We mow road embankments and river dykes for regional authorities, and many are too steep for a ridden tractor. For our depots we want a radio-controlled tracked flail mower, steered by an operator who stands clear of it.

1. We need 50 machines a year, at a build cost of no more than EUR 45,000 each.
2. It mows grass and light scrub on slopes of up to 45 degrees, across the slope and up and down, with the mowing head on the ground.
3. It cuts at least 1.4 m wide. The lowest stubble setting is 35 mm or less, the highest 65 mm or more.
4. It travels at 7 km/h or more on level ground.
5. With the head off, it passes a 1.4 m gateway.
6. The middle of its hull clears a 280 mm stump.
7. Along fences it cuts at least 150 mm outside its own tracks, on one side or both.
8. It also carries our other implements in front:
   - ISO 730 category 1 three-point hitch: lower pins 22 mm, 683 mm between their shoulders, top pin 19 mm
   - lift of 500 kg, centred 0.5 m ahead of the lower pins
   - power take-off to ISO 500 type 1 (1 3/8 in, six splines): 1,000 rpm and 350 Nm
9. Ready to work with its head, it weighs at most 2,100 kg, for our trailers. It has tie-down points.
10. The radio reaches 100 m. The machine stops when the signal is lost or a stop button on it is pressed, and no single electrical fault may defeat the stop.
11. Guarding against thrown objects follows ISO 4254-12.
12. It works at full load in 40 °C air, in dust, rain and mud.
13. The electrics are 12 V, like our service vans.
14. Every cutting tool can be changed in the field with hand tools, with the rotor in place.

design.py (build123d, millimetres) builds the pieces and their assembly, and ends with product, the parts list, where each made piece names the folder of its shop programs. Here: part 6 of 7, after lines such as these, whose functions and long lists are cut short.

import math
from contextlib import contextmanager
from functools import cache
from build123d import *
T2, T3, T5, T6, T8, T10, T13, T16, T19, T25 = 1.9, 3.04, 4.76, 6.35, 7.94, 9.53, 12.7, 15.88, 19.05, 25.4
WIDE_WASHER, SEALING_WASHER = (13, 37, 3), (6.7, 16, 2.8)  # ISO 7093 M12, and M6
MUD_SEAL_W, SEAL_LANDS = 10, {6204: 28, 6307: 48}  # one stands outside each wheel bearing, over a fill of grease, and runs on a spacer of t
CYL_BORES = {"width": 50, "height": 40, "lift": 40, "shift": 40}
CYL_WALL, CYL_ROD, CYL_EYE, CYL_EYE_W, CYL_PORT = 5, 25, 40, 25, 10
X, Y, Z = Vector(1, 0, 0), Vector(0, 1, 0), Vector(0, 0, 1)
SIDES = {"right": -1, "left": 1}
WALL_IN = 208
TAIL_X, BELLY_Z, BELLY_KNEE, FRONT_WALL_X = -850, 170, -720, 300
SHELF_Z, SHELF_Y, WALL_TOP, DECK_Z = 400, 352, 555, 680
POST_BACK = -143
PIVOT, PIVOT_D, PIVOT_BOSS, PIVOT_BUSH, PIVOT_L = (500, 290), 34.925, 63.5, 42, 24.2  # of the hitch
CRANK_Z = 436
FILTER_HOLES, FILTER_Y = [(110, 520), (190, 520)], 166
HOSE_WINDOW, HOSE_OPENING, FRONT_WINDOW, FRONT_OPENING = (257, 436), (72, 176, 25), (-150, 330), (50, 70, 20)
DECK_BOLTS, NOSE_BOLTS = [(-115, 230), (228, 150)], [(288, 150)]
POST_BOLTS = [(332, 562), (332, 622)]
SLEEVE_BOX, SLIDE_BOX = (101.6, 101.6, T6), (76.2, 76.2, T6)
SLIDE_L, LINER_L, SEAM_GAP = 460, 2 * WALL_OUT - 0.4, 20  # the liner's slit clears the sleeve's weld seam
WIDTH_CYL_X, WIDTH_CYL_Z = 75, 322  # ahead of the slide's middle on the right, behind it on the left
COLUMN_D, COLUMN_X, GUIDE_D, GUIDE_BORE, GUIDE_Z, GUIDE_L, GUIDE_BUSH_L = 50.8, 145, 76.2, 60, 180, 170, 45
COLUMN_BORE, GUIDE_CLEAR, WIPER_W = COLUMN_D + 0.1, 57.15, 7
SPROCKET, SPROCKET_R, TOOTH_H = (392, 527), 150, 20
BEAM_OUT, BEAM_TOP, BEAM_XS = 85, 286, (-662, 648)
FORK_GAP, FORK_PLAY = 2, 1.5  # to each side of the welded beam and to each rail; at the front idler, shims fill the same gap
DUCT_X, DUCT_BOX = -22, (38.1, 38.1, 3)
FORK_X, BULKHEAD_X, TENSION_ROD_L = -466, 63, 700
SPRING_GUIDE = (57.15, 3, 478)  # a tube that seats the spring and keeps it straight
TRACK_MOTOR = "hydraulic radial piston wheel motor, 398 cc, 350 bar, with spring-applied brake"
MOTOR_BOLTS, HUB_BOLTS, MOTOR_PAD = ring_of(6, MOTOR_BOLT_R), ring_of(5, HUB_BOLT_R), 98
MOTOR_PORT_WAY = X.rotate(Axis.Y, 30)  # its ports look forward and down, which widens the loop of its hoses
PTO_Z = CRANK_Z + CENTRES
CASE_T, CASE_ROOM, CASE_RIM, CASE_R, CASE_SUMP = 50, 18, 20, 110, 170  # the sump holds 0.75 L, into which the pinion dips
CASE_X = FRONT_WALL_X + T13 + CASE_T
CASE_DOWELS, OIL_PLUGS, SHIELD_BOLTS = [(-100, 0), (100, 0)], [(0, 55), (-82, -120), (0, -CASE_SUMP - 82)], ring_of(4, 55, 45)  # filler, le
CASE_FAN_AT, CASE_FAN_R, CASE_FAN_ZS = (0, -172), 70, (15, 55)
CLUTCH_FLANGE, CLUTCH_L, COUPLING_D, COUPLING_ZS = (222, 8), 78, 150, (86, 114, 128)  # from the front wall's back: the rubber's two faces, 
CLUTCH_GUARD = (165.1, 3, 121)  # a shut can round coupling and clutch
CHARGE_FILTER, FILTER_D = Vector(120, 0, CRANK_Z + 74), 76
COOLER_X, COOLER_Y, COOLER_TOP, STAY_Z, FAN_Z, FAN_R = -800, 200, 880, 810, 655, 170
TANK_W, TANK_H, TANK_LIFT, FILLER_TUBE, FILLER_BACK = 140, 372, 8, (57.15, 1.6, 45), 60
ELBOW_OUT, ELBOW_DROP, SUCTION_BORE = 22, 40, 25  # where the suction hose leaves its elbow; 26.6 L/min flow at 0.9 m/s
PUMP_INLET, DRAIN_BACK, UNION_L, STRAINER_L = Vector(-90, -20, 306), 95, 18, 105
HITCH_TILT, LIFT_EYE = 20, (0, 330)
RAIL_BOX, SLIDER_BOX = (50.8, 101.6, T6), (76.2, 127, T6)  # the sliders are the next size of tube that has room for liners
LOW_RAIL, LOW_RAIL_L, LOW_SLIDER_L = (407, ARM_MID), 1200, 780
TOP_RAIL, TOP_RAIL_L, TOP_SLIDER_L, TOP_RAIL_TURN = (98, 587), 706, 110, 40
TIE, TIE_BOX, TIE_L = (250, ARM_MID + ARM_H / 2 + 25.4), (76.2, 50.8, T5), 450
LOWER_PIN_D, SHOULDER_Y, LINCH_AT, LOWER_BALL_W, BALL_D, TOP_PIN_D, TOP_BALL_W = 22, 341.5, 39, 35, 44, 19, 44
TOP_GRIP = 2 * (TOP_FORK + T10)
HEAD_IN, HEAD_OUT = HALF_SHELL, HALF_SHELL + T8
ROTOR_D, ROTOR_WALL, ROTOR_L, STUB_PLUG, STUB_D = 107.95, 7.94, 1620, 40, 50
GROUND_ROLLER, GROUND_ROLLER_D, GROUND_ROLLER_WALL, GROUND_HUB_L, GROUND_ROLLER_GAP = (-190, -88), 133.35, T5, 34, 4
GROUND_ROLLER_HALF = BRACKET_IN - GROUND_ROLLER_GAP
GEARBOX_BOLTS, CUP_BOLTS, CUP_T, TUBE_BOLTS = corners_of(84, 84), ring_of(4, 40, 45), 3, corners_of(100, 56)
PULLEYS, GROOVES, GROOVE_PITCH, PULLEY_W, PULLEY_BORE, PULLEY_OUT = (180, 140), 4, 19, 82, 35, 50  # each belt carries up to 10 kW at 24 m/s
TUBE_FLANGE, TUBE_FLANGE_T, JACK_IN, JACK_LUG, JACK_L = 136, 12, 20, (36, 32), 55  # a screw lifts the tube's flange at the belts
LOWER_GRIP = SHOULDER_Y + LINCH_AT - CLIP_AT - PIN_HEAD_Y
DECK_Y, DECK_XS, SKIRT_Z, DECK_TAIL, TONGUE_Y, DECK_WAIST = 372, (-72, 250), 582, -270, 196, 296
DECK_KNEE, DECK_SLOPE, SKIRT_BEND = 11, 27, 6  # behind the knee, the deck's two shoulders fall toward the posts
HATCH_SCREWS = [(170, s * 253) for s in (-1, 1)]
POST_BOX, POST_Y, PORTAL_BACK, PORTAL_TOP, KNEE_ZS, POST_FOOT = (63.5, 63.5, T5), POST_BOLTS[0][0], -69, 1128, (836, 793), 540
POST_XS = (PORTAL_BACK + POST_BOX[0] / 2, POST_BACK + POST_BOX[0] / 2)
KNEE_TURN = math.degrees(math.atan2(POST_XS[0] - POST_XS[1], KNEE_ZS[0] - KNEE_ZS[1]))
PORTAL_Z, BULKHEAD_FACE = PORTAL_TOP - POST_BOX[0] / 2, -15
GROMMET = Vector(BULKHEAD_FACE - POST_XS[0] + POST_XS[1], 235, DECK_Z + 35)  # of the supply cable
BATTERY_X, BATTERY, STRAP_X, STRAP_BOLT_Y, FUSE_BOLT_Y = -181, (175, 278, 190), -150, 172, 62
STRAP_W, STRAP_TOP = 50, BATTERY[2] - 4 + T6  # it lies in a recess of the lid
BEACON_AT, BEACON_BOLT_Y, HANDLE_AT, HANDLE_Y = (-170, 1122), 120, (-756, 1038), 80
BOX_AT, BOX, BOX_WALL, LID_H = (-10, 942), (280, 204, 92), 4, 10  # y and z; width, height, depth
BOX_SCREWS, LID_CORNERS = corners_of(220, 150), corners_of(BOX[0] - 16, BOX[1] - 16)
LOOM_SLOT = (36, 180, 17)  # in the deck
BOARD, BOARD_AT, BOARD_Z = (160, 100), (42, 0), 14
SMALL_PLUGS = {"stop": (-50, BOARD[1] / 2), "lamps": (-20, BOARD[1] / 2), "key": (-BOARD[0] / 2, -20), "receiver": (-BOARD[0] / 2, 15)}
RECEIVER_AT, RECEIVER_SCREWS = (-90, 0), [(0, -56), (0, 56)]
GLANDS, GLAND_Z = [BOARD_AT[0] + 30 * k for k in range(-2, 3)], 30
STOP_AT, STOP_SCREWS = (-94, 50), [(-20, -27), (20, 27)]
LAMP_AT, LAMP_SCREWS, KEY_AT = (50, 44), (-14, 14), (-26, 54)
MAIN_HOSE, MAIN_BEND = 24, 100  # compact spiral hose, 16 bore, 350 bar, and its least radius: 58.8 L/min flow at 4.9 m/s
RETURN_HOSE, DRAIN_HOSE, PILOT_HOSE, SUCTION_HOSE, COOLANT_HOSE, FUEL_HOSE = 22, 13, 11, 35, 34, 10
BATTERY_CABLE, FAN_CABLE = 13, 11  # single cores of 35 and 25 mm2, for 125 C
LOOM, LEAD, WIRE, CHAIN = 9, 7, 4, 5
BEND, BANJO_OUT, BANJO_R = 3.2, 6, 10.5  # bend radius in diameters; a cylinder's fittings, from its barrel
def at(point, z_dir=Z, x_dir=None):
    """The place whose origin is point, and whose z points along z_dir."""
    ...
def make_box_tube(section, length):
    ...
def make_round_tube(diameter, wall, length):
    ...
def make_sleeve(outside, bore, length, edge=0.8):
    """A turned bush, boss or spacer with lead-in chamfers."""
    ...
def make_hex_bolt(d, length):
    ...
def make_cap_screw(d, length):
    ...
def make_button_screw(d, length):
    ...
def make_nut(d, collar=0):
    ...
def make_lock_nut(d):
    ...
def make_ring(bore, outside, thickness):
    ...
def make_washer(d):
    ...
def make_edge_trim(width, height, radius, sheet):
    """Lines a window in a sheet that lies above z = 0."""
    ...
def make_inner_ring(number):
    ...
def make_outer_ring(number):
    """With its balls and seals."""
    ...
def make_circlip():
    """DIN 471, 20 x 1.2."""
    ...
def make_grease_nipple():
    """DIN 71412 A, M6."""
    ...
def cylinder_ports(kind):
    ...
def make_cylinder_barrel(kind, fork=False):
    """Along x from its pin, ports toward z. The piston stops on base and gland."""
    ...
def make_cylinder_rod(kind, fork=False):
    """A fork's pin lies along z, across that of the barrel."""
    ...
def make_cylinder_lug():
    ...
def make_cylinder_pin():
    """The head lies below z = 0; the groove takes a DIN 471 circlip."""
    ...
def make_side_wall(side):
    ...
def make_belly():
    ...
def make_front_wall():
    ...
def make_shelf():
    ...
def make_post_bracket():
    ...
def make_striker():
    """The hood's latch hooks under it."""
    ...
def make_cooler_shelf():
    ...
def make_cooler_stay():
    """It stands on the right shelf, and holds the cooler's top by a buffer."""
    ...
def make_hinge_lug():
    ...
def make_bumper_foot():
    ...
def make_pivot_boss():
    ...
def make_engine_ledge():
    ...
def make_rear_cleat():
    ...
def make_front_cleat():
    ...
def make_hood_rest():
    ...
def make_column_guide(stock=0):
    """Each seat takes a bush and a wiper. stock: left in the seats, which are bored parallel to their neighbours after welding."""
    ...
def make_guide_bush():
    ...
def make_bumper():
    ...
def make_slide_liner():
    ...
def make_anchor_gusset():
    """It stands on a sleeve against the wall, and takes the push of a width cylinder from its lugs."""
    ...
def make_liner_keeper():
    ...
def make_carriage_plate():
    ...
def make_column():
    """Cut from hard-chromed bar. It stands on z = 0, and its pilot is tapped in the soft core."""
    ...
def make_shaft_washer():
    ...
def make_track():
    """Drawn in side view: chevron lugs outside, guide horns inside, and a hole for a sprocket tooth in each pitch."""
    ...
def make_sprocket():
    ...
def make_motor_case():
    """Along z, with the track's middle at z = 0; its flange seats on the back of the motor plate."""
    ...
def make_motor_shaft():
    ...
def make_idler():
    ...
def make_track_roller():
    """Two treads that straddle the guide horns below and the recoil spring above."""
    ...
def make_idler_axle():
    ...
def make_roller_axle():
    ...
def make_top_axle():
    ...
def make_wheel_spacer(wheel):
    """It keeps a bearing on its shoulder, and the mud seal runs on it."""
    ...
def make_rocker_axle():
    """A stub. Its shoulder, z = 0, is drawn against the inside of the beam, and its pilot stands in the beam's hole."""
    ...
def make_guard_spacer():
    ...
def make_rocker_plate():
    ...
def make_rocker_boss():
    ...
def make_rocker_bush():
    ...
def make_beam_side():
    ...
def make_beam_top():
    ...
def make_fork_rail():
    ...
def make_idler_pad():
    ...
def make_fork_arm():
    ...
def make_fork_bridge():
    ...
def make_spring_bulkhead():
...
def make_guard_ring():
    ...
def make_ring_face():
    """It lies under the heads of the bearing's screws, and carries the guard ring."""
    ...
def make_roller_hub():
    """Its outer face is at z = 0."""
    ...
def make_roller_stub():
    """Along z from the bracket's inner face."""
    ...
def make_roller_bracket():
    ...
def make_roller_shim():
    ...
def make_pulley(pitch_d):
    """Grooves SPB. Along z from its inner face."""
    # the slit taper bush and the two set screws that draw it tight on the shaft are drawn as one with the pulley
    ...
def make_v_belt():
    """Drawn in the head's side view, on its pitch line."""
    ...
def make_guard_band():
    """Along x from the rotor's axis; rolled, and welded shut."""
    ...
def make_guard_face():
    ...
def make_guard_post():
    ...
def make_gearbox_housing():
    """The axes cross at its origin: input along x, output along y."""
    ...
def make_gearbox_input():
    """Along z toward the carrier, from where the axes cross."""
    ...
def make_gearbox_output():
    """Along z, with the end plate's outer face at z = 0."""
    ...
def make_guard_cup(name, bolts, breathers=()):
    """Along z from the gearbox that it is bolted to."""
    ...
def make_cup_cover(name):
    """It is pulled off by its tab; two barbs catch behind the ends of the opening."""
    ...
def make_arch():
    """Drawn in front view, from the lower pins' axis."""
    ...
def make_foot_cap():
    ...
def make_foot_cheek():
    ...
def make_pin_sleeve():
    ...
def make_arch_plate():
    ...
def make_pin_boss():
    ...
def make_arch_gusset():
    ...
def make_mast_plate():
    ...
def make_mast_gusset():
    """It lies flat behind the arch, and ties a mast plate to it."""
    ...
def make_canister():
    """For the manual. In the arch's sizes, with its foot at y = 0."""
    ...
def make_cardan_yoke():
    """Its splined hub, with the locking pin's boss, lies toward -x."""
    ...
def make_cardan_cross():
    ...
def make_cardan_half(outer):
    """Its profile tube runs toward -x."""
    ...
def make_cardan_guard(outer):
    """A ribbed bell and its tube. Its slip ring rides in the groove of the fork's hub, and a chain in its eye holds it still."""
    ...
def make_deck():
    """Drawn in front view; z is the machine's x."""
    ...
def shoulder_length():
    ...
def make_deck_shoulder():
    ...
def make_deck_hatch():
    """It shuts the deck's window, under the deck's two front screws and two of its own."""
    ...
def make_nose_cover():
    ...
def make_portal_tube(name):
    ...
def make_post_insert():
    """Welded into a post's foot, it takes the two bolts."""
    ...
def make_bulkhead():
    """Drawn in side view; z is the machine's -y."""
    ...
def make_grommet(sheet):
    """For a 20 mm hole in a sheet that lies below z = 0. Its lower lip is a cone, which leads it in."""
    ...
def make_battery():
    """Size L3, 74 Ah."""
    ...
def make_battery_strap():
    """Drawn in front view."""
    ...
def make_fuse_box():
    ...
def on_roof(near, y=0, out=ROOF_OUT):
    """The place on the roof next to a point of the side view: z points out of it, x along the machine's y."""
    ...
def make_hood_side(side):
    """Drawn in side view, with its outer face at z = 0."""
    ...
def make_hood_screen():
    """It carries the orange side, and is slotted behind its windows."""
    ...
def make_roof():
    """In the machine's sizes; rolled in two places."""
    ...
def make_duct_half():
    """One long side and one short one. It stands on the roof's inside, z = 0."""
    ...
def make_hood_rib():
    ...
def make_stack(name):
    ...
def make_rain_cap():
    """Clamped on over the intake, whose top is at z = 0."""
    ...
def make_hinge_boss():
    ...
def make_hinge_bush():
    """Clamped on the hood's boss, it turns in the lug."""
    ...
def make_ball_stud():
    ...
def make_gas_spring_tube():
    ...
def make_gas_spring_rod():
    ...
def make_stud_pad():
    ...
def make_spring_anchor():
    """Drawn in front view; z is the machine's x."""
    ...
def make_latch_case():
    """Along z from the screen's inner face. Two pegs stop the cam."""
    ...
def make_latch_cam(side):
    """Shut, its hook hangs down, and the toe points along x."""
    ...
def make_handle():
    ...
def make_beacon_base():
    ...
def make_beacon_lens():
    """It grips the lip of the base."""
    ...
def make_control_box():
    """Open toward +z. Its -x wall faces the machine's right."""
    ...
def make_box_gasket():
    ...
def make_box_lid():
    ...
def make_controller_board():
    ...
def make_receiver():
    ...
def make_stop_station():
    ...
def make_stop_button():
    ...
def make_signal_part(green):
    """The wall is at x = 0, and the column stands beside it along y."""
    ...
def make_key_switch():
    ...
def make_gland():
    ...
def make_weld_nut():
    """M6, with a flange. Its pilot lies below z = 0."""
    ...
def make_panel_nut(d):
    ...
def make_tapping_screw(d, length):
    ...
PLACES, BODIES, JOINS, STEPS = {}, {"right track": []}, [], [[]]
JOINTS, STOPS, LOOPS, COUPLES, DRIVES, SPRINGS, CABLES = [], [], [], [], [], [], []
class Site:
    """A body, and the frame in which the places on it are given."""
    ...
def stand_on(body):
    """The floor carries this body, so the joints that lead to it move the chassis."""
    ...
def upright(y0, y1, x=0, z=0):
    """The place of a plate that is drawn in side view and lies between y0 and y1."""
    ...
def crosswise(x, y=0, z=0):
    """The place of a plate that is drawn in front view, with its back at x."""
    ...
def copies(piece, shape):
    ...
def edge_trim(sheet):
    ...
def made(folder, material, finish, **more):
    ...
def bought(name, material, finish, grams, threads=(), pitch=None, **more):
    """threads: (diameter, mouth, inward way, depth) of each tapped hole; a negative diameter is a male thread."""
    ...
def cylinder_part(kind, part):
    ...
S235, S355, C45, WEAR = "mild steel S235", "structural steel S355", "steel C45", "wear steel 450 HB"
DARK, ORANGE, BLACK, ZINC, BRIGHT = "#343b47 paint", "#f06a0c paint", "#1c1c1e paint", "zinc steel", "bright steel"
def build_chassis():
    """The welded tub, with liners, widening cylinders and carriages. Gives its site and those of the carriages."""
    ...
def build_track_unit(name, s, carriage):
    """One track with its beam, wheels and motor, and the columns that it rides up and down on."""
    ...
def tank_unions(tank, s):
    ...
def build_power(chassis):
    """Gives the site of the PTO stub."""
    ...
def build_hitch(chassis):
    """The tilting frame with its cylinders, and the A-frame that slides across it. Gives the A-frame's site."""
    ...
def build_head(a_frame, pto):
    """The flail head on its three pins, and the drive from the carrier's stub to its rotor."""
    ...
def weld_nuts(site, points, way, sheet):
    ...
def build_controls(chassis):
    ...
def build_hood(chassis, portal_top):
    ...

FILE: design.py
def build_body(chassis):
    chassis.put("Nose cover", Pos(0, 0, DECK_Z - T5), path=[Z * 15, -X * 220, Z * 400])
    chassis.screws("Hex bolt M8x12", [(x, s * y, DECK_Z - T5 + T3) for x, y in NOSE_BOLTS for s in (-1, 1)], Z)
    strap = Vector(STRAP_X, 0, DECK_Z)
    with chassis.aside("deck", None, path=[Z * 165, -Y * 900]):
        deck = chassis.put("Deck", crosswise(0))
        for s in (-1, 1):
            chassis.put("Deck shoulder", Location((DECK_KNEE, s * (DECK_Y + DECK_WAIST) / 2, DECK_Z - T5), (0, -DECK_SLOPE, 0)) * Pos(-shoulder_length() / 2, 0, 0), Z, 60, weld=deck)
        weld_nuts(chassis, [strap + Vector(0, s * STRAP_BOLT_Y, -T5) for s in (-1, 1)] + [(*point, DECK_Z - T5) for point in HATCH_SCREWS], -Z, deck)
        chassis.put("Deck trim", Pos(BULKHEAD_FACE + GLAND_Z, BOX_AT[0] + BOARD_AT[0], DECK_Z - T5), Z, 30)
    chassis.put("Deck hatch", Pos(0, 0, DECK_Z), Z, 60)
    for (x, y), piece, z in zip(DECK_BOLTS, ("Button screw M8x14", "Button screw M8x16"), (DECK_Z, DECK_Z + T2)):
        chassis.screws(piece, [(x, s * y, z) for s in (-1, 1)], Z)
    chassis.screws("Button screw M6x16", [(*point, DECK_Z + T2) for point in HATCH_SCREWS], Z)
    with chassis.aside("portal", Z, 700):
        top, posts = chassis.put("Portal top", at((POST_XS[0], -POST_Y, PORTAL_Z), Y, Z)), []
        for name, s in SIDES.items():
            upper = chassis.put(f"{name.capitalize()} upper post", Pos(POST_XS[0], s * POST_Y, KNEE_ZS[0]), -Z, weld=top)
            knee = chassis.put("Post knee", Location((POST_XS[1], s * POST_Y, KNEE_ZS[1]), (0, KNEE_TURN, 0)), -Z, weld=upper)
            posts += [upper, chassis.put("Lower post", Pos(POST_XS[1], s * POST_Y, POST_FOOT), -Z, weld=knee)]
            chassis.put("Post insert", at((POST_BACK + T5, s * POST_Y, (POST_BOLTS[0][1] + POST_BOLTS[1][1]) / 2), X, Z), -Z, 120, weld=posts[-1])
        bulkhead = chassis.put("Bulkhead", upright(0, 0), X, weld=[top, *posts])
        weld_nuts(chassis, [(BULKHEAD_FACE - T3, BOX_AT[0] + y, BOX_AT[1] + z) for y, z in BOX_SCREWS], -X, bulkhead)
        chassis.put("Grommet", at(GROMMET, X), X, 20)
    chassis.screws("Hex bolt M10x25", [(POST_BACK - T10, s * y, z) for y, z in POST_BOLTS for s in (-1, 1)], -X)
    chassis.put("Battery", Pos(BATTERY_X, 0, DECK_Z), Z, 500)
    chassis.put("Battery strap", crosswise(*strap), Z, 500)
    chassis.screws("Button screw M6x20", [strap + Vector(0, s * STRAP_BOLT_Y, T6) for s in (-1, 1)], Z)
    chassis.put("Fuse box", Pos(strap + Z * STRAP_TOP), Z, 300)
    chassis.screws("Button screw M6x10", [strap + Vector(0, s * FUSE_BOLT_Y, STRAP_TOP + 4.2) for s in (-1, 1)], Z)
    build_controls(chassis)
    build_hood(chassis, top)


def lead(d, *route, finish="black rubber"):
    """A hose or cable from corner to corner, bent round each; a corner's fourth size is its own radius. A name says which body carries the corners after it."""
    corners, body = [], "chassis"
    for item in route:
        if isinstance(item, str):
            body = item
        else:
            x, y, z, radius = (*item, BEND * d)[:4]
            corners.append((body, Vector(x, y, z), radius))
    ways = [(b[1] - a[1]).normalized() for a, b in zip(corners, corners[1:])]
    through = [[*corners[0][:2], ways[0]]]
    for (body, corner, radius), before, after in zip(corners[1:], ways, ways[1:]):
        reach = radius * math.tan(math.radians(before.get_angle(after)) / 2)
        through += [[body, corner - before * reach, before], [body, corner + after * reach, after]]
    CABLES.append({"d": d, "finish": finish, "through": through + [[*corners[-1][:2], ways[-1]]]})


def from_valve(section, port, z):
    """The start of a hose, and its first corner straight above or below it."""
    start = valve_elbow(section, port)
    return start + Z * math.copysign(8, z - start.Z), (start.X, start.Y, z)


def into_cylinder(kind, copy, port, way, run):
    """The last corner and the end of a hose that comes from way."""
    banjo = (PLACES[f"{kind.capitalize()} cylinder barrel"][copy] * Pos(cylinder_ports(kind)[port], 0, CYL_BORES[kind] / 2 + CYL_WALL + BANJO_OUT)).position
    return banjo + way * run, banjo + way * BANJO_R


def build_hoses():
    x, low = HOSE_WINDOW[0] + 20, 182
    pad = Vector(SPROCKET[0], 0, SPROCKET[1]) + MOTOR_PORT_WAY * MOTOR_PAD
    knee = pad + MOTOR_PORT_WAY * 70
    for name, s in SIDES.items():
        # each motor's four hoses hang in a loop 260 wide, which lets the track go out and down
        hanging = lambda y, z: [(x, s * y, z, MAIN_BEND), (x, s * y, low, MAIN_BEND), f"{name} track", (knee.X, s * y, low, MAIN_BEND), (knee.X, s * y, knee.Z, MAIN_BEND), pad + Y * s * y]
        for port, y in zip(pump_ports(s), (360, 288)):
            lead(MAIN_HOSE, port, (x, port.Y, port.Z, MAIN_BEND), *hanging(y, port.Z))
        lead(DRAIN_HOSE, (92, s * 58, 462), (150, s * 112, 462), (x, s * 112, 462), *hanging(334, 462))
        across = [(140, -150, 423)] if s < 0 else [(140, -150, 480), (204, -150, 480), (204, -150, 560), (204, 150, 560), (204, 150, 423)]
        lead(PILOT_HOSE, *across, (x, s * 150, 423), *hanging(314, 423))  # releases the brake
        # so do the height cylinder's two, which pass ahead of the column head and outside the carriage
        for port, (y, z) in enumerate(((386, 460), (402, 484))):
            inside, top = 165 + 17 * port, 593 + s * (27 - 16 * port)
            last, banjo = into_cylinder("height", s > 0, port, Z if port else X, 70 if port else 55)
            onward = [(198, s * y, 470)] if port else [(198, s * y, 440), (last.X, s * 345, 440)]
            past = [(180, -70, top), (180, inside, top)] if s > 0 else [(90, -inside, top)]
            lead(PILOT_HOSE, *from_valve(1 if s < 0 else 4, port, top), *past, (x - 23, s * inside, top), (x - 23, s * inside, z), (x - 23, s * y, z),
                 f"{name} track", (x + 15, s * y, 205), (198, s * y, 205), *onward, last, banjo)
    for port in (0, 1):  # one section feeds both lift cylinders through a tee in each line, so they share the load
        start, tee = from_valve(0, port, 652 - 16 * port)
        lead(PILOT_HOSE, start, tee)
        lead(PILOT_HOSE, tee, "right lift cylinder", *into_cylinder("lift", 0, port, Y, 70))
        lead(PILOT_HOSE, tee, (-62, 75, tee[2]), "left lift cylinder", *into_cylinder("lift", 1, port, -Y, 70))
    lead(PILOT_HOSE, *from_valve(2, 0, 395), *into_cylinder("width", 1, 0, Z, 36))
    lead(PILOT_HOSE, *from_valve(2, 1, WIDTH_CYL_Z), (30, 60, WIDTH_CYL_Z), *into_cylinder("width", 1, 1, -Y, 36))
    lead(PILOT_HOSE, *from_valve(3, 0, 400), *into_cylinder("width", 0, 1, Z, 36))
    lead(PILOT_HOSE, *from_valve(3, 1, WIDTH_CYL_Z), (60, 20, WIDTH_CYL_Z), *into_cylinder("width", 0, 0, -Y, 36))
    frame = Site("lift", tilted(PIVOT, HITCH_TILT))
    for port, y in enumerate((-142, -158)):
        along_tie = [frame.point((u, y, w)) for u, w in ((60, 45), (250 + 24 * port, 56))]
        lead(PILOT_HOSE, *from_valve(5, port, 388 - 16 * port), (215, y, 352 - 20 * port), (420, y, 322), frame.body, *along_tie, *into_cylinder("shift", 0, port, -Y, 50))

    # Oil goes from the tank through the strainer to the pumps, and the charge pump's through its own filter into both loops. What the motors, the pumps' case
    # and the valves give back, 26.6 L/min in all, passes the return filter and the cooler. Then coolant and fuel
    face, inlet = COOLER_X + 26, Vector(122, FILTER_Y, 510)
    (oil_out, oil_back), (fuel_out, fuel_back) = tank_unions("oil", -1), tank_unions("fuel", 1)
    elbow = oil_out + Vector(0, ELBOW_OUT, -ELBOW_DROP)
    lead(SUCTION_HOSE, elbow, (elbow.X, elbow.Y, 282), (PUMP_INLET.X, elbow.Y, PUMP_INLET.Z), PUMP_INLET)
    lead(DRAIN_HOSE, (135, -52, 442), (205, -172, 442), (140, -182, 442))  # gear pump to valves
    tap = CHARGE_FILTER - Vector(0, FILTER_D / 2 - 5, 10)
    lead(PILOT_HOSE, tap, tap - Y * 29, (140, -110, 550), (205, -186, 472), (140, -186, 472))  # charge pressure from the filter's pad to the brake valve
    lead(RETURN_HOSE, (-30, 58, CRANK_Z), (-30, 150, CRANK_Z), inlet - X * 82, inlet)  # the pumps' case
    lead(DRAIN_HOSE, (-50, -178, 455), (-110, -178, 455), (-110, -178, 575), (-110, 125, 575), (50, FILTER_Y, 565), inlet - X * 35)  # the valves' return, to a tee
    lead(RETURN_HOSE, (150, FILTER_Y, 530), (150, FILTER_Y, 605), (-170, FILTER_Y, 605), (-330, 172, 668), (-680, 172, 668), (-700, 178, 810), (face, 178, 810))
    lead(RETURN_HOSE, (face, -170, 470), (oil_back.X, -128, 490), oil_back + Y * 72, oil_back)
    lead(COOLANT_HOSE, (-640, 80, 797), (-675, 95, 822), (-730, 115, 838), (face, 115, 838))
    lead(COOLANT_HOSE, (face, 100, 450), (-745, 100, 450), (-700, 88, 450), (-672, 88, 450))
    lead(FUEL_HOSE, fuel_out, fuel_out - Y * 50, (fuel_out.X, 150, 520))
    lead(FUEL_HOSE, (fuel_back.X, 150, 650), fuel_back - Y * 50, fuel_back)


def build_wiring():
    plus, minus = (Vector(BATTERY_X - BATTERY[0] / 2 + 25, s * (BATTERY[1] / 2 - 30), DECK_Z + BATTERY[2] - 2 + BATTERY_CABLE / 2) for s in (-1, 1))
    fuses = lambda x, y: Vector(STRAP_X + x, y, DECK_Z + STRAP_TOP + 25)
    lead(BATTERY_CABLE, plus, fuses(-90, -22), fuses(-36, -22), finish="red rubber")
    lead(BATTERY_CABLE, minus, (minus.X, 188, minus.Z), (-300, 185, 700), (-300, 108, 700))
    lead(BATTERY_CABLE, minus, fuses(-90, 22), fuses(-36, 22))  # the return of fans and controller
    lead(BATTERY_CABLE, (-420, 108, 470), (-420, 160, 470), (-420, 160, 372), (-420, WALL_IN, 372))  # earth strap from block to chassis
    lead(BATTERY_CABLE, fuses(-24, -52), fuses(-24, -232), (-174, -232, 590), (-174, -142, 590), (-225, -142, 590), finish="red rubber")  # starter
    lead(BATTERY_CABLE, fuses(-4, -52), fuses(-4, -275), (-192, -275, 625), (-192, -172, 625), (-420, -172, 625), (-470, -172, 650), (-500, -172, 650), finish="red rubber")  # alternator
    for k, colour in enumerate(("red", "black")):  # fan
        y, z = 218 + 14 * k, 890 + 14 * k
        lead(FAN_CABLE, fuses(16 * k - 24, 52), fuses(16 * k - 24, y), (16 * k - 260, y, 795), (-620, y, 795), (-745, y, z), (-745, 15 - 30 * k, z), (-745, 15 - 30 * k, FAN_Z + FAN_R + 6), finish=f"{colour} rubber")
    under = fuses(-24, 52) - Z * 12
    lead(LEAD, under, (under.X, 207, under.Z), (-260, 207, 795), (-620, 207, 795), (-745, 207, 878), (-745, 40, 878), (-745, 40, FAN_Z + FAN_R + 2))  # the fan's way and speed
    blower = Vector(CASE_X + CASE_T + CASE_FAN_ZS[1] - 12, -CASE_FAN_R, PTO_Z + CASE_FAN_AT[1])
    lead(LEAD, fuses(16, -52), fuses(16, -254), (-178, -254, 700), (-178, -254, 552), (-178, -199, 552), (205, -199, 552), (205, -199, 308), (250, -140, 308), (330, -140, 308),
         (blower.X, -100, 308), blower - Y * 30, blower)  # gearbox fan

    box = Site("chassis", crosswise(BULKHEAD_FACE, *BOX_AT))
    on_board = lambda x, y, z: box.point((BOARD_AT[0] + x, BOARD_AT[1] + y, BOARD_Z + z))

    def out_of_box(gland, z):
        x, mouth = GLANDS[gland] - BOARD_AT[0], box.point((GLANDS[gland], 0, GLAND_Z))
        return on_board(x, -BOARD[1] / 2, 8), on_board(x, -58, 8), on_board(x, -82, GLAND_Z - BOARD_Z), (mouth.X, mouth.Y, z)

    lead(LOOM, *out_of_box(0, 600), (-16, -70, 558), (-16, -188, 558), (-16, -188, 494))  # valve block
    lead(LOOM, *out_of_box(1, 590), (45, 0, 570), (45, 0, CRANK_Z + 112))  # front pump
    lead(LEAD, (BULKHEAD_FACE + GLAND_Z, 2, 625), (-20, 0, 590), (-80, 0, 590), (-80, 0, CRANK_Z + 112))  # rear pump
    lead(LEAD, (BULKHEAD_FACE + GLAND_Z, 2, 625), (85, 55, 585), (170, 55, 585), (FRONT_WALL_X - 4, 0, 585), (FRONT_WALL_X - 4, 0, CRANK_Z + CLUTCH_FLANGE[0] / 2))  # clutch
    lead(LOOM, *out_of_box(2, 605), (-120, 110, 615), (-250, 140, 630), (-380, 140, 630))  # engine
    lead(LEAD, *out_of_box(3, 585), (-60, 110, 553), (-240, 196, 553), (-240, 196, 305), (-720, 190, 305), (-720, -190, 305), (-720, -190, 430), (-720, -250, 560), (-770, -250, 430), "hood", (-835, -250, 460),
         (-828, -250, 930), (-740, -285, 1020), (-420, -285, 1060), (BEACON_AT[0] - 50, -285, 1075), (BEACON_AT[0], 0, 1080), (on_roof(BEACON_AT) * Pos(0, 0, 3)).position)
    lead(LOOM, *out_of_box(4, 745), GROMMET + X * 80, GROMMET - X * 48, (-134, 165, 897), fuses(22, 52), finish="red rubber")  # supply

    plug = lambda name, x=0, y=0, z=5: on_board(SMALL_PLUGS[name][0] + x, SMALL_PLUGS[name][1] + y, z)
    stop, lamp, key = box.point((STOP_AT[0], BOX[1] / 2, STOP_AT[1])), box.point((-BOX[0] / 2, *LAMP_AT)), box.point((30 - BOX[0] / 2, *KEY_AT))
    lead(WIRE, stop, stop - Z * 22, plug("stop", y=25), plug("stop"), finish="yellow rubber")
    lead(WIRE, lamp, lamp + Y * 30, plug("lamps", -40, 34, 22), plug("lamps", y=30), plug("lamps"))
    lead(WIRE, key, key + Y * 52, plug("key", -11), plug("key"))
    lead(WIRE, plug("receiver", RECEIVER_AT[0] + 34 - BOARD_AT[0] + BOARD[0] / 2), plug("receiver"))


if __name__ == "__main__":
    chassis, carriages = build_chassis()
    pto = build_power(chassis)
    for name, s in SIDES.items():
        build_track_unit(name, s, carriages[s])
    stand_on("right track")
    a_frame = build_hitch(chassis)
    build_head(a_frame, pto)
    build_body(chassis)
    build_hoses()
    build_wiring()
    assembly = Compound(children=[
        *copies("Cylinder lug", make_cylinder_lug()),  # Cylinder lug
        *copies("Cylinder pin", make_cylinder_pin()),  # Cylinder pin
        *copies("Circlip", make_circlip()),  # Circlip

        *copies("Grease nipple", make_grease_nipple()),  # Grease nipple
        *copies("Bearing 6204 inner ring", make_inner_ring(6204)),  # Bearing 6204 inner ring
        *copies("Bearing 6204 outer ring", make_outer_ring(6204)),  # Bearing 6204 outer ring
        *copies("Bearing 6205 inner ring", make_inner_ring(6205)),  # Bearing 6205 inner ring
        *copies("Bearing 6205 outer ring", make_outer_ring(6205)),  # Bearing 6205 outer ring
        *copies("Bearing 6307 inner ring", make_inner_ring(6307)),  # Bearing 6307 inner ring
        *copies("Bearing 6307 outer ring", make_outer_ring(6307)),  # Bearing 6307 outer ring
        *copies("Mud seal 28x47", make_mud_seal(6204)),  # Mud seal 28x47
        *copies("Mud seal 48x80", make_mud_seal(6307)),  # Mud seal 48x80
        *copies("Width cylinder barrel", make_cylinder_barrel("width")),  # Width cylinder barrel
        *copies("Width cylinder rod", make_cylinder_rod("width")),  # Width cylinder rod
        *copies("Height cylinder barrel", make_cylinder_barrel("height")),  # Height cylinder barrel
        *copies("Height cylinder rod", make_cylinder_rod("height")),  # Height cylinder rod
        *copies("Lift cylinder barrel", make_cylinder_barrel("lift", fork=True)),  # Lift cylinder barrel
        *copies("Lift cylinder rod", make_cylinder_rod("lift")),  # Lift cylinder rod
        *copies("Shift cylinder barrel", make_cylinder_barrel("shift")),  # Shift cylinder barrel
        *copies("Shift cylinder rod", make_cylinder_rod("shift", fork=True)),  # Shift cylinder rod
        *copies("Belly", make_belly()),  # Belly
        *copies("Right wall", make_side_wall(-1)),  # Right wall
        *copies("Left wall", make_side_wall(1)),  # Left wall
        *copies("Front wall", make_front_wall()),  # Front wall
        *copies("Slide sleeve", make_box_tube(SLEEVE_BOX, 2 * WALL_IN)),  # Slide sleeve
        *copies("Shelf", make_shelf()),  # Shelf
        *copies("Cooler shelf", make_cooler_shelf()),  # Cooler shelf
        *copies("Cooler stay", make_cooler_stay()),  # Cooler stay
        *copies("Post bracket", make_post_bracket()),  # Post bracket
        *copies("Striker", make_striker()),  # Striker
        *copies("Bumper foot", make_bumper_foot()),  # Bumper foot
        *copies("Hinge lug", make_hinge_lug()),  # Hinge lug
        *copies("Pivot boss", make_pivot_boss()),  # Pivot boss
        *copies("Engine ledge", make_engine_ledge()),  # Engine ledge
        *copies("Anchor gusset", make_anchor_gusset()),  # Anchor gusset
        *copies("Rear cleat", make_rear_cleat()),  # Rear cleat
        *copies("Front cleat", make_front_cleat()),  # Front cleat
        *copies("Bumper", make_bumper()),  # Bumper
        *copies("Hood rest", make_hood_rest()),  # Hood rest
        *copies("Wall trim", make_edge_trim(*HOSE_OPENING, T10)),  # Wall trim
        *copies("Front wall trim", make_edge_trim(*FRONT_OPENING, T13)),  # Front wall trim
        *copies("Slide liner", make_slide_liner()),  # Slide liner
        *copies("Liner keeper", make_liner_keeper()),  # Liner keeper
        *copies("Carriage plate", make_carriage_plate()),  # Carriage plate
        *copies("Slide tube", make_box_tube(SLIDE_BOX, SLIDE_L)),  # Slide tube
        *copies("Column guide", make_column_guide()),  # Column guide
        *copies("Guide bush", make_guide_bush()),  # Guide bush
        *copies("Column wiper", make_lip_seal(COLUMN_D, GUIDE_BORE, WIPER_W, 1.5)),  # Column wiper
        *copies("Column", make_column()),  # Column
        *copies("Beam top", make_beam_top()),  # Beam top
        *copies("Beam side", make_beam_side()),  # Beam side
        *copies("Spring bulkhead", make_spring_bulkhead()),  # Spring bulkhead
        *copies("Fork rail", make_fork_rail()),  # Fork rail
        *copies("Idler pad", make_idler_pad()),  # Idler pad
        *copies("Lashing ring", make_lashing_ring()),  # Lashing ring
        *copies("Beam duct", make_box_tube(DUCT_BOX, 2 * BEAM_OUT)),  # Beam duct
        *copies("Motor plate", make_motor_plate()),  # Motor plate
        *copies("Column foot", make_column_foot()),  # Column foot
        *copies("Column head", make_column_head()),  # Column head
        *copies("Fork bridge", make_fork_bridge()),  # Fork bridge
        *copies("Fork arm", make_fork_arm()),  # Fork arm
        *copies("Tension rod", make_threaded_rod()),  # Tension rod
        *copies("Spring guide", make_round_tube(*SPRING_GUIDE)),  # Spring guide
        *copies("Recoil spring", make_recoil_spring()),  # Recoil spring
        *copies("Idler", make_idler()),  # Idler
        *copies("Idler axle", make_idler_axle()),  # Idler axle
        *copies("Idler spacer", make_wheel_spacer("Idler")),  # Idler spacer
        *copies("Axle shim", make_ring(17, SEAL_LANDS[6307], FORK_GAP)),  # Axle shim
        *copies("Rocker boss", make_rocker_boss()),  # Rocker boss
        *copies("Rocker plate", make_rocker_plate()),  # Rocker plate
        *copies("Rocker bush", make_rocker_bush()),  # Rocker bush
        *copies("Rocker axle", make_rocker_axle()),  # Rocker axle
        *copies("Track roller", make_track_roller()),  # Track roller
        *copies("Roller axle", make_roller_axle()),  # Roller axle
        *copies("Roller spacer", make_wheel_spacer("Roller")),  # Roller spacer
        *copies("Top spacer", make_wheel_spacer("Top")),  # Top spacer
        *copies("Top axle", make_top_axle()),  # Top axle
        *copies("Guard spacer", make_guard_spacer()),  # Guard spacer
        *copies("Track motor case", make_motor_case()),  # Track motor case
        *copies("Track motor shaft", make_motor_shaft()),  # Track motor shaft
        *copies("Sprocket", make_sprocket()),  # Sprocket
        *copies("Track", make_track()),  # Track
        *copies("Sprocket guard", make_sprocket_guard()),  # Sprocket guard
        *copies("Case half", make_case_half()),  # Case half
        *copies("Pinion shaft", make_pinion_shaft()),  # Pinion shaft
        *copies("PTO shaft", make_pto_shaft()),  # PTO shaft
        *copies("PTO gear", make_pto_gear()),  # PTO gear
        *copies("Key 10x8x32", make_key(10)),  # Key 10x8x32
        *copies("Key 8x7x32", make_key(8)),  # Key 8x7x32
        *copies("Dowel", make_dowel()),  # Dowel
        *copies("Shaft seal 35x52", make_lip_seal(35, 52)),  # Shaft seal 35x52
        *copies("Shaft seal 25x40", make_lip_seal(25, 40)),  # Shaft seal 25x40
        *copies("Sealing cap 52", make_lip_seal(0, 52)),  # Sealing cap 52
        *copies("Sealing cap 40", make_lip_seal(0, 40)),  # Sealing cap 40
        *copies("Oil plug", make_oil_plug()),  # Oil plug
        *copies("Breather", make_breather()),  # Breather
        *copies("PTO shield", make_guard_cup("shield", SHIELD_BOLTS, OIL_PLUGS[:1])),  # PTO shield
        *copies("PTO shield cover", make_cup_cover("shield")),  # PTO shield cover
        *copies("Gearbox fan frame", make_case_fan_frame()),  # Gearbox fan frame
        *copies("Gearbox fan", make_case_fan()),  # Gearbox fan
        *copies("Clutch field", make_clutch_field()),  # Clutch field
        *copies("Clutch rotor", make_clutch_rotor()),  # Clutch rotor
        *copies("Coupling flange", make_coupling_flange()),  # Coupling flange
        *copies("Coupling rubber", make_coupling_rubber()),  # Coupling rubber
        *copies("Slip hub", make_slip_hub()),  # Slip hub
        *copies("Clutch guard", make_round_tube(*CLUTCH_GUARD)),  # Clutch guard
        *copies("Clutch guard flange", make_clutch_guard_flange()),  # Clutch guard flange
        *copies("Clutch guard lid", make_clutch_guard_lid()),  # Clutch guard lid
        *copies("Valve block", make_valve_block()),  # Valve block
        *copies("Oil filter", make_oil_filter()),  # Oil filter
        *copies("Charge filter", make_charge_filter()),  # Charge filter
        *copies("Mount base", make_mount_base()),  # Mount base
        *copies("Mount rubber", make_mount_rubber()),  # Mount rubber
        *copies("Mount core", make_mount_core()),  # Mount core
        *copies("Engine shim", make_engine_shim()),  # Engine shim
        *copies("Engine block", make_engine_block()),  # Engine block
        *copies("Crankshaft", make_crankshaft()),  # Crankshaft
        *copies("Starter", make_starter()),  # Starter
        *copies("Alternator", make_alternator()),  # Alternator
        *copies("Silencer", make_silencer()),  # Silencer
        *copies("Air cleaner", make_air_cleaner()),  # Air cleaner
        *copies("Intake boot", make_intake_boot()),  # Intake boot
        *copies("Pump case", make_pump_case()),  # Pump case
        *copies("Pump shaft", make_pump_shaft()),  # Pump shaft
        *copies("Cooler", make_cooler()),  # Cooler
        *copies("Fan", make_fan()),  # Fan
        *copies("Rubber buffer", make_buffer()),  # Rubber buffer
        *copies("Oil tank shell", make_tank_shell("oil")),  # Oil tank shell
        *copies("Oil tank side", make_tank_side("oil")),  # Oil tank side
        *copies("Fuel tank shell", make_tank_shell("fuel")),  # Fuel tank shell
        *copies("Fuel tank side", make_tank_side("fuel")),  # Fuel tank side
        *copies("Tank end", make_tank_end()),  # Tank end
        *copies("Tank baffle", make_tank_baffle()),  # Tank baffle
        *copies("Oil tank union", make_tank_union("oil")),  # Oil tank union
        *copies("Suction elbow", make_suction_elbow()),  # Suction elbow
        *copies("Drain plug", make_drain_plug()),  # Drain plug
        *copies("Fuel tank union", make_tank_union("fuel")),  # Fuel tank union
        *copies("Filler neck", make_round_tube(*FILLER_TUBE)),  # Filler neck
        *copies("Filler cap", make_filler_cap()),  # Filler cap
        *copies("Pivot bush", make_pivot_bush()),  # Pivot bush
        *copies("Low rail", make_box_tube(RAIL_BOX, LOW_RAIL_L)),  # Low rail
        *copies("Lower arm", make_lower_arm()),  # Lower arm
        *copies("Tower plate", make_tower_plate()),  # Tower plate
        *copies("Arm tie", make_box_tube(TIE_BOX, TIE_L)),  # Arm tie
        *copies("Top rail", make_box_tube(RAIL_BOX, TOP_RAIL_L)),  # Top rail
        *copies("Rail cap", make_rail_cap()),  # Rail cap
        *copies("Shift anchor", make_shift_anchor()),  # Shift anchor
        *copies("Shift lug", make_shift_lug()),  # Shift lug
        *copies("Pivot pin", make_pivot_pin()),  # Pivot pin
        *copies("Pivot flag", make_pivot_flag()),  # Pivot flag
        *copies("Low slider", make_slider("Low", LOW_SLIDER_L)),  # Low slider
        *copies("Top slider", make_slider("Top", TOP_SLIDER_L)),  # Top slider
        *copies("Low liner", make_rail_liner("Low")),  # Low liner
        *copies("Top liner", make_rail_liner("Top")),  # Top liner
        *copies("Hook shoe", make_hook_shoe()),  # Hook shoe
        *copies("Right strut ear", make_strut_ear()),  # Right strut ear
        *copies("Left strut ear", make_strut_ear()),  # Left strut ear
        *copies("Top bracket", make_top_bracket()),  # Top bracket
        *copies("Strut", make_strut()),  # Strut
        *copies("Strut foot", make_strut_foot()),  # Strut foot
        *copies("Quick hook", make_hook()),  # Quick hook
        *copies("Hook ball", make_sleeve(BALL_D, LOWER_PIN_D + 0.4, LOWER_BALL_W, 4)),  # Hook ball
        *copies("Lower link pin", make_hitch_pin(LOWER_PIN_D, LOWER_GRIP, centred=True)),  # Lower link pin
        *copies("Top link pin", make_hitch_pin(TOP_PIN_D, TOP_GRIP)),  # Top link pin
        *copies("Lower pin clip", make_r_clip(LOWER_PIN_D)),  # Lower pin clip
        *copies("Top pin clip", make_r_clip(TOP_PIN_D)),  # Top pin clip
        *copies("Top link rear eye", make_top_link_eye(True)),  # Top link rear eye
        *copies("Top link sleeve", make_top_link_sleeve()),  # Top link sleeve
        *copies("Top link front eye", make_top_link_eye(False)),  # Top link front eye
        *copies("Shell half", make_shell_half()),  # Shell half
        *copies("Right end plate", make_end_plate(-1)),  # Right end plate
        *copies("Left end plate", make_end_plate(1)),  # Left end plate
        *copies("Right top channel", make_top_channel("Right")),  # Right top channel
        *copies("Middle top channel", make_top_channel("Middle")),  # Middle top channel
        *copies("Left top channel", make_top_channel("Left")),  # Left top channel
        *copies("Cross bar", make_flat_bar(2 * HEAD_IN)),  # Cross bar
        *copies("Counter blade", make_counter_blade()),  # Counter blade
        *copies("Cheek", make_cheek()),  # Cheek
        *copies("Gearbox bracket", make_gearbox_bracket()),  # Gearbox bracket
        *copies("Rotor tube", make_round_tube(ROTOR_D, ROTOR_WALL, ROTOR_L)),  # Rotor tube
        *copies("Idle stub", make_rotor_stub(False)),  # Idle stub
        *copies("Driven stub", make_rotor_stub(True)),  # Driven stub
        *copies("Hammer lug", make_hammer_lug()),  # Hammer lug
        *copies("Hammer", make_hammer()),  # Hammer
        *copies("Hammer bush", make_hammer_bush()),  # Hammer bush
        *copies("Rotor housing", make_rotor_housing()),  # Rotor housing
        *copies("Bearing insert", make_bearing_insert()),  # Bearing insert
        *copies("Idle housing", make_rotor_housing()),  # Idle housing
        *copies("Idle insert", make_bearing_insert()),  # Idle insert
        *copies("Bearing cap", make_bearing_cap()),  # Bearing cap
        *copies("Guard ring", make_guard_ring()),  # Guard ring
        *copies("Ring face", make_ring_face()),  # Ring face
        *copies("Roller tube", make_round_tube(GROUND_ROLLER_D, GROUND_ROLLER_WALL, 2 * GROUND_ROLLER_HALF)),  # Roller tube
        *copies("Roller hub", make_roller_hub()),  # Roller hub
        *copies("Roller stub", make_roller_stub()),  # Roller stub
        *copies("Roller bracket", make_roller_bracket()),  # Roller bracket
        *copies("Roller shim", make_roller_shim()),  # Roller shim
        *copies("Skid", make_skid()),  # Skid
        *copies("Flap", make_flap()),  # Flap
        *copies("Flap strip", make_flap_strip()),  # Flap strip
        *copies("Apron", make_apron()),  # Apron
        *copies("Curtain", make_curtain()),  # Curtain
        *copies("Saddle plate", make_saddle_plate()),  # Saddle plate
        *copies("Saddle bar", make_saddle_bar()),  # Saddle bar
        *copies("Gearbox housing", make_gearbox_housing()),  # Gearbox housing
        *copies("Gearbox input", make_gearbox_input()),  # Gearbox input
        *copies("Gearbox output", make_gearbox_output()),  # Gearbox output
        *copies("Guard cup", make_guard_cup("cup", CUP_BOLTS)),  # Guard cup
        *copies("Guard cup cover", make_cup_cover("cup")),  # Guard cup cover
        *copies("Belt plate", make_belt_plate()),  # Belt plate
        *copies("Nut plate", make_nut_plate()),  # Nut plate
        *copies("Jack lug", make_jack_lug()),  # Jack lug
        *copies("Tension lug", make_tension_lug()),  # Tension lug
        *copies("Eye bolt", make_eye_bolt()),  # Eye bolt
        *copies("Guard post", make_guard_post()),  # Guard post
        *copies("Rotor pulley", make_pulley(PULLEYS[1])),  # Rotor pulley
        *copies("Gearbox pulley", make_pulley(PULLEYS[0])),  # Gearbox pulley
        *copies("Shaft washer", make_shaft_washer()),  # Shaft washer
        *copies("V-belt", make_v_belt()),  # V-belt
        *copies("Guard band", make_guard_band()),  # Guard band
        *copies("Guard face", make_guard_face()),  # Guard face
        *copies("Arch", make_arch()),  # Arch
        *copies("Arch plate", make_arch_plate()),  # Arch plate
        *copies("Pin boss", make_pin_boss()),  # Pin boss
        *copies("Pin sleeve", make_pin_sleeve()),  # Pin sleeve
        *copies("Foot cheek", make_foot_cheek()),  # Foot cheek
        *copies("Foot cap", make_foot_cap()),  # Foot cap
        *copies("Arch gusset", make_arch_gusset()),  # Arch gusset
        *copies("Mast plate", make_mast_plate()),  # Mast plate
        *copies("Mast gusset", make_mast_gusset()),  # Mast gusset
        *copies("Manual canister", make_canister()),  # Manual canister
        *copies("Cardan yoke", make_cardan_yoke()),  # Cardan yoke
        *copies("Cardan cross", make_cardan_cross()),  # Cardan cross
        *copies("Cardan outer half", make_cardan_half(True)),  # Cardan outer half
        *copies("Cardan inner half", make_cardan_half(False)),  # Cardan inner half
        *copies("Cardan outer guard", make_cardan_guard(True)),  # Cardan outer guard
        *copies("Cardan inner guard", make_cardan_guard(False)),  # Cardan inner guard
        *copies("Nose cover", make_nose_cover()),  # Nose cover
        *copies("Deck", make_deck()),  # Deck
        *copies("Deck trim", make_edge_trim(*LOOM_SLOT, T5)),  # Deck trim
        *copies("Deck shoulder", make_deck_shoulder()),  # Deck shoulder
        *copies("Deck hatch", make_deck_hatch()),  # Deck hatch
        *copies("Battery", make_battery()),  # Battery
        *copies("Battery strap", make_battery_strap()),  # Battery strap
        *copies("Fuse box", make_fuse_box()),  # Fuse box
        *copies("Portal top", make_portal_tube("top")),  # Portal top
        *copies("Right upper post", make_portal_tube("right")),  # Right upper post
        *copies("Left upper post", make_portal_tube("left")),  # Left upper post
        *copies("Post knee", make_portal_tube("knee")),  # Post knee
        *copies("Lower post", make_portal_tube("lower")),  # Lower post
        *copies("Post insert", make_post_insert()),  # Post insert
        *copies("Bulkhead", make_bulkhead()),  # Bulkhead
        *copies("Roof grommet", make_grommet(T2)),  # Roof grommet
        *copies("Grommet", make_grommet(T3)),  # Grommet
        *copies("Control box", make_control_box()),  # Control box
        *copies("Box gasket", make_box_gasket()),  # Box gasket
        *copies("Box lid", make_box_lid()),  # Box lid
        *copies("Sealing washer", make_ring(*SEALING_WASHER)),  # Sealing washer
        *copies("Cable gland", make_gland()),  # Cable gland
        *copies("Weld nut", make_weld_nut()),  # Weld nut
        *copies("Gland nut", make_panel_nut(16)),  # Gland nut
        *copies("Key switch nut", make_panel_nut(20)),  # Key switch nut
        *copies("Stop station", make_stop_station()),  # Stop station
        *copies("Stop button", make_stop_button()),  # Stop button
        *copies("Green lamp", make_signal_part(True)),  # Green lamp
        *copies("White lamp", make_signal_part(False)),  # White lamp
        *copies("Key switch", make_key_switch()),  # Key switch
        *copies("Receiver", make_receiver()),  # Receiver
        *copies("Controller board", make_controller_board()),  # Controller board
        *copies("Tapping screw 4.2x13", make_tapping_screw(4.2, 13)),  # Tapping screw 4.2x13
        *copies("Tapping screw 4.2x16", make_tapping_screw(4.2, 16)),  # Tapping screw 4.2x16
        *copies("Tapping screw 2.9x9.5", make_tapping_screw(2.9, 9.5)),  # Tapping screw 2.9x9.5
        *copies("Roof", make_roof()),  # Roof
        *copies("Hood rib", make_hood_rib()),  # Hood rib
        *copies("Duct half", make_duct_half()),  # Duct half
        *copies("Exhaust stack", make_stack("Exhaust")),  # Exhaust stack
        *copies("Intake stack", make_stack("Intake")),  # Intake stack
        *copies("Rain cap", make_rain_cap()),  # Rain cap
        *copies("Hood screen", make_hood_screen()),  # Hood screen
        *copies("Hinge boss", make_hinge_boss()),  # Hinge boss
        *copies("Hinge bush", make_hinge_bush()),  # Hinge bush
        *copies("Stud pad", make_stud_pad()),  # Stud pad
        *copies("Spring anchor", make_spring_anchor()),  # Spring anchor
        *copies("Ball stud", make_ball_stud()),  # Ball stud
        *copies("Gas spring tube", make_gas_spring_tube()),  # Gas spring tube
        *copies("Gas spring rod", make_gas_spring_rod()),  # Gas spring rod
        *copies("Latch case", make_latch_case()),  # Latch case
        *copies("Latch cam", make_latch_cam(-1)),  # Latch cam
        *copies("Left latch cam", make_latch_cam(1)),  # Left latch cam
        *copies("Right hood side", make_hood_side(-1)),  # Right hood side
        *copies("Left hood side", make_hood_side(1)),  # Left hood side
        *copies("Beacon base", make_beacon_base()),  # Beacon base
        *copies("Beacon lens", make_beacon_lens()),  # Beacon lens
        *copies("Handle", make_handle()),  # Handle
        *copies("Button screw M6x10", make_button_screw(6, 10)),  # Button screw M6x10
        *copies("Button screw M6x16", make_button_screw(6, 16)),  # Button screw M6x16
        *copies("Button screw M6x20", make_button_screw(6, 20)),  # Button screw M6x20
        *copies("Button screw M8x10", make_button_screw(8, 10)),  # Button screw M8x10
        *copies("Button screw M8x12", make_button_screw(8, 12)),  # Button screw M8x12
        *copies("Button screw M8x14", make_button_screw(8, 14)),  # Button screw M8x14
        *copies("Button screw M8x16", make_button_screw(8, 16)),  # Button screw M8x16
        *copies("Button screw M8x25", make_button_screw(8, 25)),  # Button screw M8x25
        *copies("Button screw M8x30", make_button_screw(8, 30)),  # Button screw M8x30
        *copies("Cap screw M12x30", make_cap_screw(12, 30)),  # Cap screw M12x30
        *copies("Cap screw M12x35", make_cap_screw(12, 35)),  # Cap screw M12x35
        *copies("Cap screw M12x40", make_cap_screw(12, 40)),  # Cap screw M12x40
        *copies("Cap screw M16x35", make_cap_screw(16, 35)),  # Cap screw M16x35
        *copies("Cap screw M4x12", make_cap_screw(4, 12)),  # Cap screw M4x12
        *copies("Cap screw M8x110", make_cap_screw(8, 110)),  # Cap screw M8x110
        *copies("Cap screw M8x16", make_cap_screw(8, 16)),  # Cap screw M8x16
        *copies("Cap screw M8x20", make_cap_screw(8, 20)),  # Cap screw M8x20
        *copies("Cap screw M8x30", make_cap_screw(8, 30)),  # Cap screw M8x30
        *copies("Hex bolt M10x20", make_hex_bolt(10, 20)),  # Hex bolt M10x20
        *copies("Hex bolt M10x25", make_hex_bolt(10, 25)),  # Hex bolt M10x25
        *copies("Hex bolt M10x30", make_hex_bolt(10, 30)),  # Hex bolt M10x30
        *copies("Hex bolt M12x25", make_hex_bolt(12, 25)),  # Hex bolt M12x25
        *copies("Hex bolt M12x30", make_hex_bolt(12, 30)),  # Hex bolt M12x30
        *copies("Hex bolt M12x35", make_hex_bolt(12, 35)),  # Hex bolt M12x35
        *copies("Hex bolt M12x40", make_hex_bolt(12, 40)),  # Hex bolt M12x40
        *copies("Hex bolt M12x55", make_hex_bolt(12, JACK_L)),  # Hex bolt M12x55
        *copies("Hex bolt M16x30", make_hex_bolt(16, 30)),  # Hex bolt M16x30
        *copies("Hex bolt M16x35", make_hex_bolt(16, 35)),  # Hex bolt M16x35
        *copies("Hex bolt M16x40", make_hex_bolt(16, 40)),  # Hex bolt M16x40
        *copies("Hex bolt M16x45", make_hex_bolt(16, 45)),  # Hex bolt M16x45
        *copies("Hex bolt M16x80", make_hex_bolt(16, 80)),  # Hex bolt M16x80
        *copies("Hex bolt M6x20", make_hex_bolt(6, 20)),  # Hex bolt M6x20
        *copies("Hex bolt M8x12", make_hex_bolt(8, 12)),  # Hex bolt M8x12
        *copies("Hex bolt M8x16", make_hex_bolt(8, 16)),  # Hex bolt M8x16
        *copies("Hex bolt M8x20", make_hex_bolt(8, 20)),  # Hex bolt M8x20
        *copies("Lock nut M10", make_lock_nut(10)),  # Lock nut M10
        *copies("Lock nut M12", make_lock_nut(12)),  # Lock nut M12
        *copies("Lock nut M16", make_lock_nut(16)),  # Lock nut M16
        *copies("Lock nut M6", make_lock_nut(6)),  # Lock nut M6
        *copies("Lock nut M8", make_lock_nut(8)),  # Lock nut M8
        *copies("Nut M12", make_nut(12)),  # Nut M12
        *copies("Nut M20", make_nut(20)),  # Nut M20
        *copies("Washer M10", make_washer(10)),  # Washer M10
        *copies("Washer M12", make_washer(12)),  # Washer M12
        *copies("Washer M6", make_washer(6)),  # Washer M6
        *copies("Washer M8", make_washer(8)),  # Washer M8
        *copies("Wide washer M12", make_ring(*WIDE_WASHER)),  # Wide washer M12
    ])

    hitch = lambda lift, shift: {"lift": lift, "side shift": shift, "top link sleeve": 0}
    turned = lambda degrees: {"pto": degrees, "outer guard": degrees, "inner guard": degrees}  # the chains hold the guards still on the turning shaft
    product = {
        "name": "Radio-controlled tracked flail mower",
        "yearly": 50,
        "pieces": {
            "Cylinder lug": made("cylinder_lug", S355, DARK),
            "Cylinder pin": made("cylinder_pin", "alloy steel 42CrMo4", ZINC),
            "Circlip": bought("shaft circlip DIN 471 20 x 1.2, groove 19 x 1.3", "spring steel", "blackened spring steel", 1.3, flexible=True),
            "Grease nipple": bought("cone-head grease nipple with M6 thread", "zinc steel", ZINC, 3, [(-6, (0, 0, 0), -Z, 5.5)]),
            "Bearing 6204 inner ring": bought("ball bearing 6204-2RS, 20 x 47 x 14", "bearing steel 100Cr6", BRIGHT, 30),
            "Bearing 6204 outer ring": bought("ball bearing 6204-2RS, 20 x 47 x 14", "bearing steel 100Cr6", BRIGHT, 80),
            "Bearing 6205 inner ring": {"bought": "BEARING 6205"},
            "Bearing 6205 outer ring": {"bought": "BEARING 6205"},
            "Bearing 6307 inner ring": bought("ball bearing 6307-2RS, 35 x 80 x 21", "bearing steel 100Cr6", BRIGHT, 130),
            "Bearing 6307 outer ring": bought("ball bearing 6307-2RS, 35 x 80 x 21", "bearing steel 100Cr6", BRIGHT, 330),
            "Mud seal 28x47": bought("triple-lip cassette seal for mud, 28 x 47 x 10", "rubber NBR", "black rubber", 24),
            "Mud seal 48x80": bought("triple-lip cassette seal for mud, 48 x 80 x 10", "rubber NBR", "black rubber", 62),
            "Width cylinder barrel": cylinder_part("width", "barrel"),
            "Width cylinder rod": cylinder_part("width", "rod"),
            "Height cylinder barrel": cylinder_part("height", "barrel"),
            "Height cylinder rod": cylinder_part("height", "rod"),
            "Lift cylinder barrel": cylinder_part("lift", "barrel"),
            "Lift cylinder rod": cylinder_part("lift", "rod"),
            "Shift cylinder barrel": cylinder_part("shift", "barrel"),
            "Shift cylinder rod": cylinder_part("shift", "rod"),
            "Belly": made("belly", S355, DARK),
            "Right wall": made("right_wall", S355, DARK),
            "Left wall": made("left_wall", S355, DARK),
            "Front wall": made("front_wall", S355, DARK),
            "Slide sleeve": made("slide_sleeve", S355, DARK),
            "Shelf": made("shelf", S355, DARK),
            "Cooler shelf": made("cooler_shelf", S355, DARK),
            "Cooler stay": made("cooler_stay", S355, DARK),
            "Post bracket": made("post_bracket", S355, DARK),
            "Striker": made("striker", S355, DARK),
            "Bumper foot": made("bumper_foot", S355, DARK),
            "Hinge lug": made("hinge_lug", S355, DARK),
            "Pivot boss": made("pivot_boss", S355, DARK),
            "Engine ledge": made("engine_ledge", S355, DARK),
            "Anchor gusset": made("anchor_gusset", S355, DARK),
            "Rear cleat": made("rear_cleat", S355, DARK),
            "Front cleat": made("front_cleat", S355, DARK),
            "Bumper": made("bumper", S235, DARK),
            "Hood rest": made("hood_rest", S355, DARK),
            "Wall trim": edge_trim(T10),
            "Front wall trim": edge_trim(T13),
            "Slide liner": made("slide_liner", "acetal (POM)", "black plastic"),
            "Liner keeper": made("liner_keeper", S355, DARK),
            "Carriage plate": made("carriage_plate", S355, DARK),
            "Slide tube": made("slide_tube", S355, DARK),
            "Column guide": made("column_guide", S355, DARK),
            "Guide bush": made("guide_bush", "phosphor bronze", "bronze"),
            "Column wiper": bought("rod wiper in a steel case, 50.8 x 60 x 7", "rubber NBR", "black rubber", 14),
            "Column": made("column", "hardened shaft steel", "chrome"),
            "Beam top": made("beam_top", S355, DARK),
            "Beam side": made("beam_side", S355, DARK),
            "Spring bulkhead": made("spring_bulkhead", S355, DARK),
            "Fork rail": made("fork_rail", S355, DARK),
            "Idler pad": made("idler_pad", S355, DARK),
            "Lashing ring": bought("weld-on lashing ring, 3 t", S355, "#4a525e paint", 450),
            "Beam duct": made("beam_duct", S355, DARK),
            "Motor plate": made("motor_plate", S355, DARK),
            "Column foot": made("column_foot", S355, DARK),
            "Column head": made("column_head", S355, DARK),
            "Fork bridge": made("fork_bridge", S355, DARK),
            "Fork arm": made("fork_arm", S355, DARK),
            "Tension rod": {"bought": f"ROD M20x{TENSION_ROD_L}"},
            "Spring guide": made("spring_guide", S355, DARK),
            "Recoil spring": made("recoil_spring", "spring steel", BLACK),
            "Idler": made("idler", "cast iron", BLACK),
            "Idler axle": made("idler_axle", C45, BRIGHT),
            "Idler spacer": made("idler_spacer", S355, ZINC),
            "Axle shim": bought("pack of shim rings, 17 x 48, 2 mm in all", "steel", ZINC, 25),
            "Rocker boss": made("rocker_boss", S355, DARK),
            "Rocker plate": made("rocker_plate", S355, DARK),
            "Rocker bush": made("rocker_bush", "phosphor bronze", "bronze"),
            "Rocker axle": made("rocker_axle", "hardened shaft steel", BRIGHT),
            "Track roller": made("track_roller", C45, BLACK),
            "Roller axle": made("roller_axle", C45, BRIGHT),
            "Roller spacer": made("roller_spacer", S355, ZINC),
            "Top spacer": made("top_spacer", S355, ZINC),
            "Top axle": made("top_axle", C45, BRIGHT),
            "Guard spacer": made("guard_spacer", S355, ZINC),
            "Track motor case": bought(TRACK_MOTOR, "cast iron", BLACK, 32000),

            "Track motor shaft": bought(TRACK_MOTOR, "steel", BLACK, 7000, [(16, (x, y, -T19 / 2), -Z, 20) for x, y in HUB_BOLTS]),
            "Sprocket": made("sprocket", WEAR, BLACK),
            "Track": bought("rubber track 240 x 77 x 46, steel cord and inserts, chevron lugs", "rubber", "#35322f rubber", 62000, flexible=True),
            "Sprocket guard": made("sprocket_guard", S355, DARK),
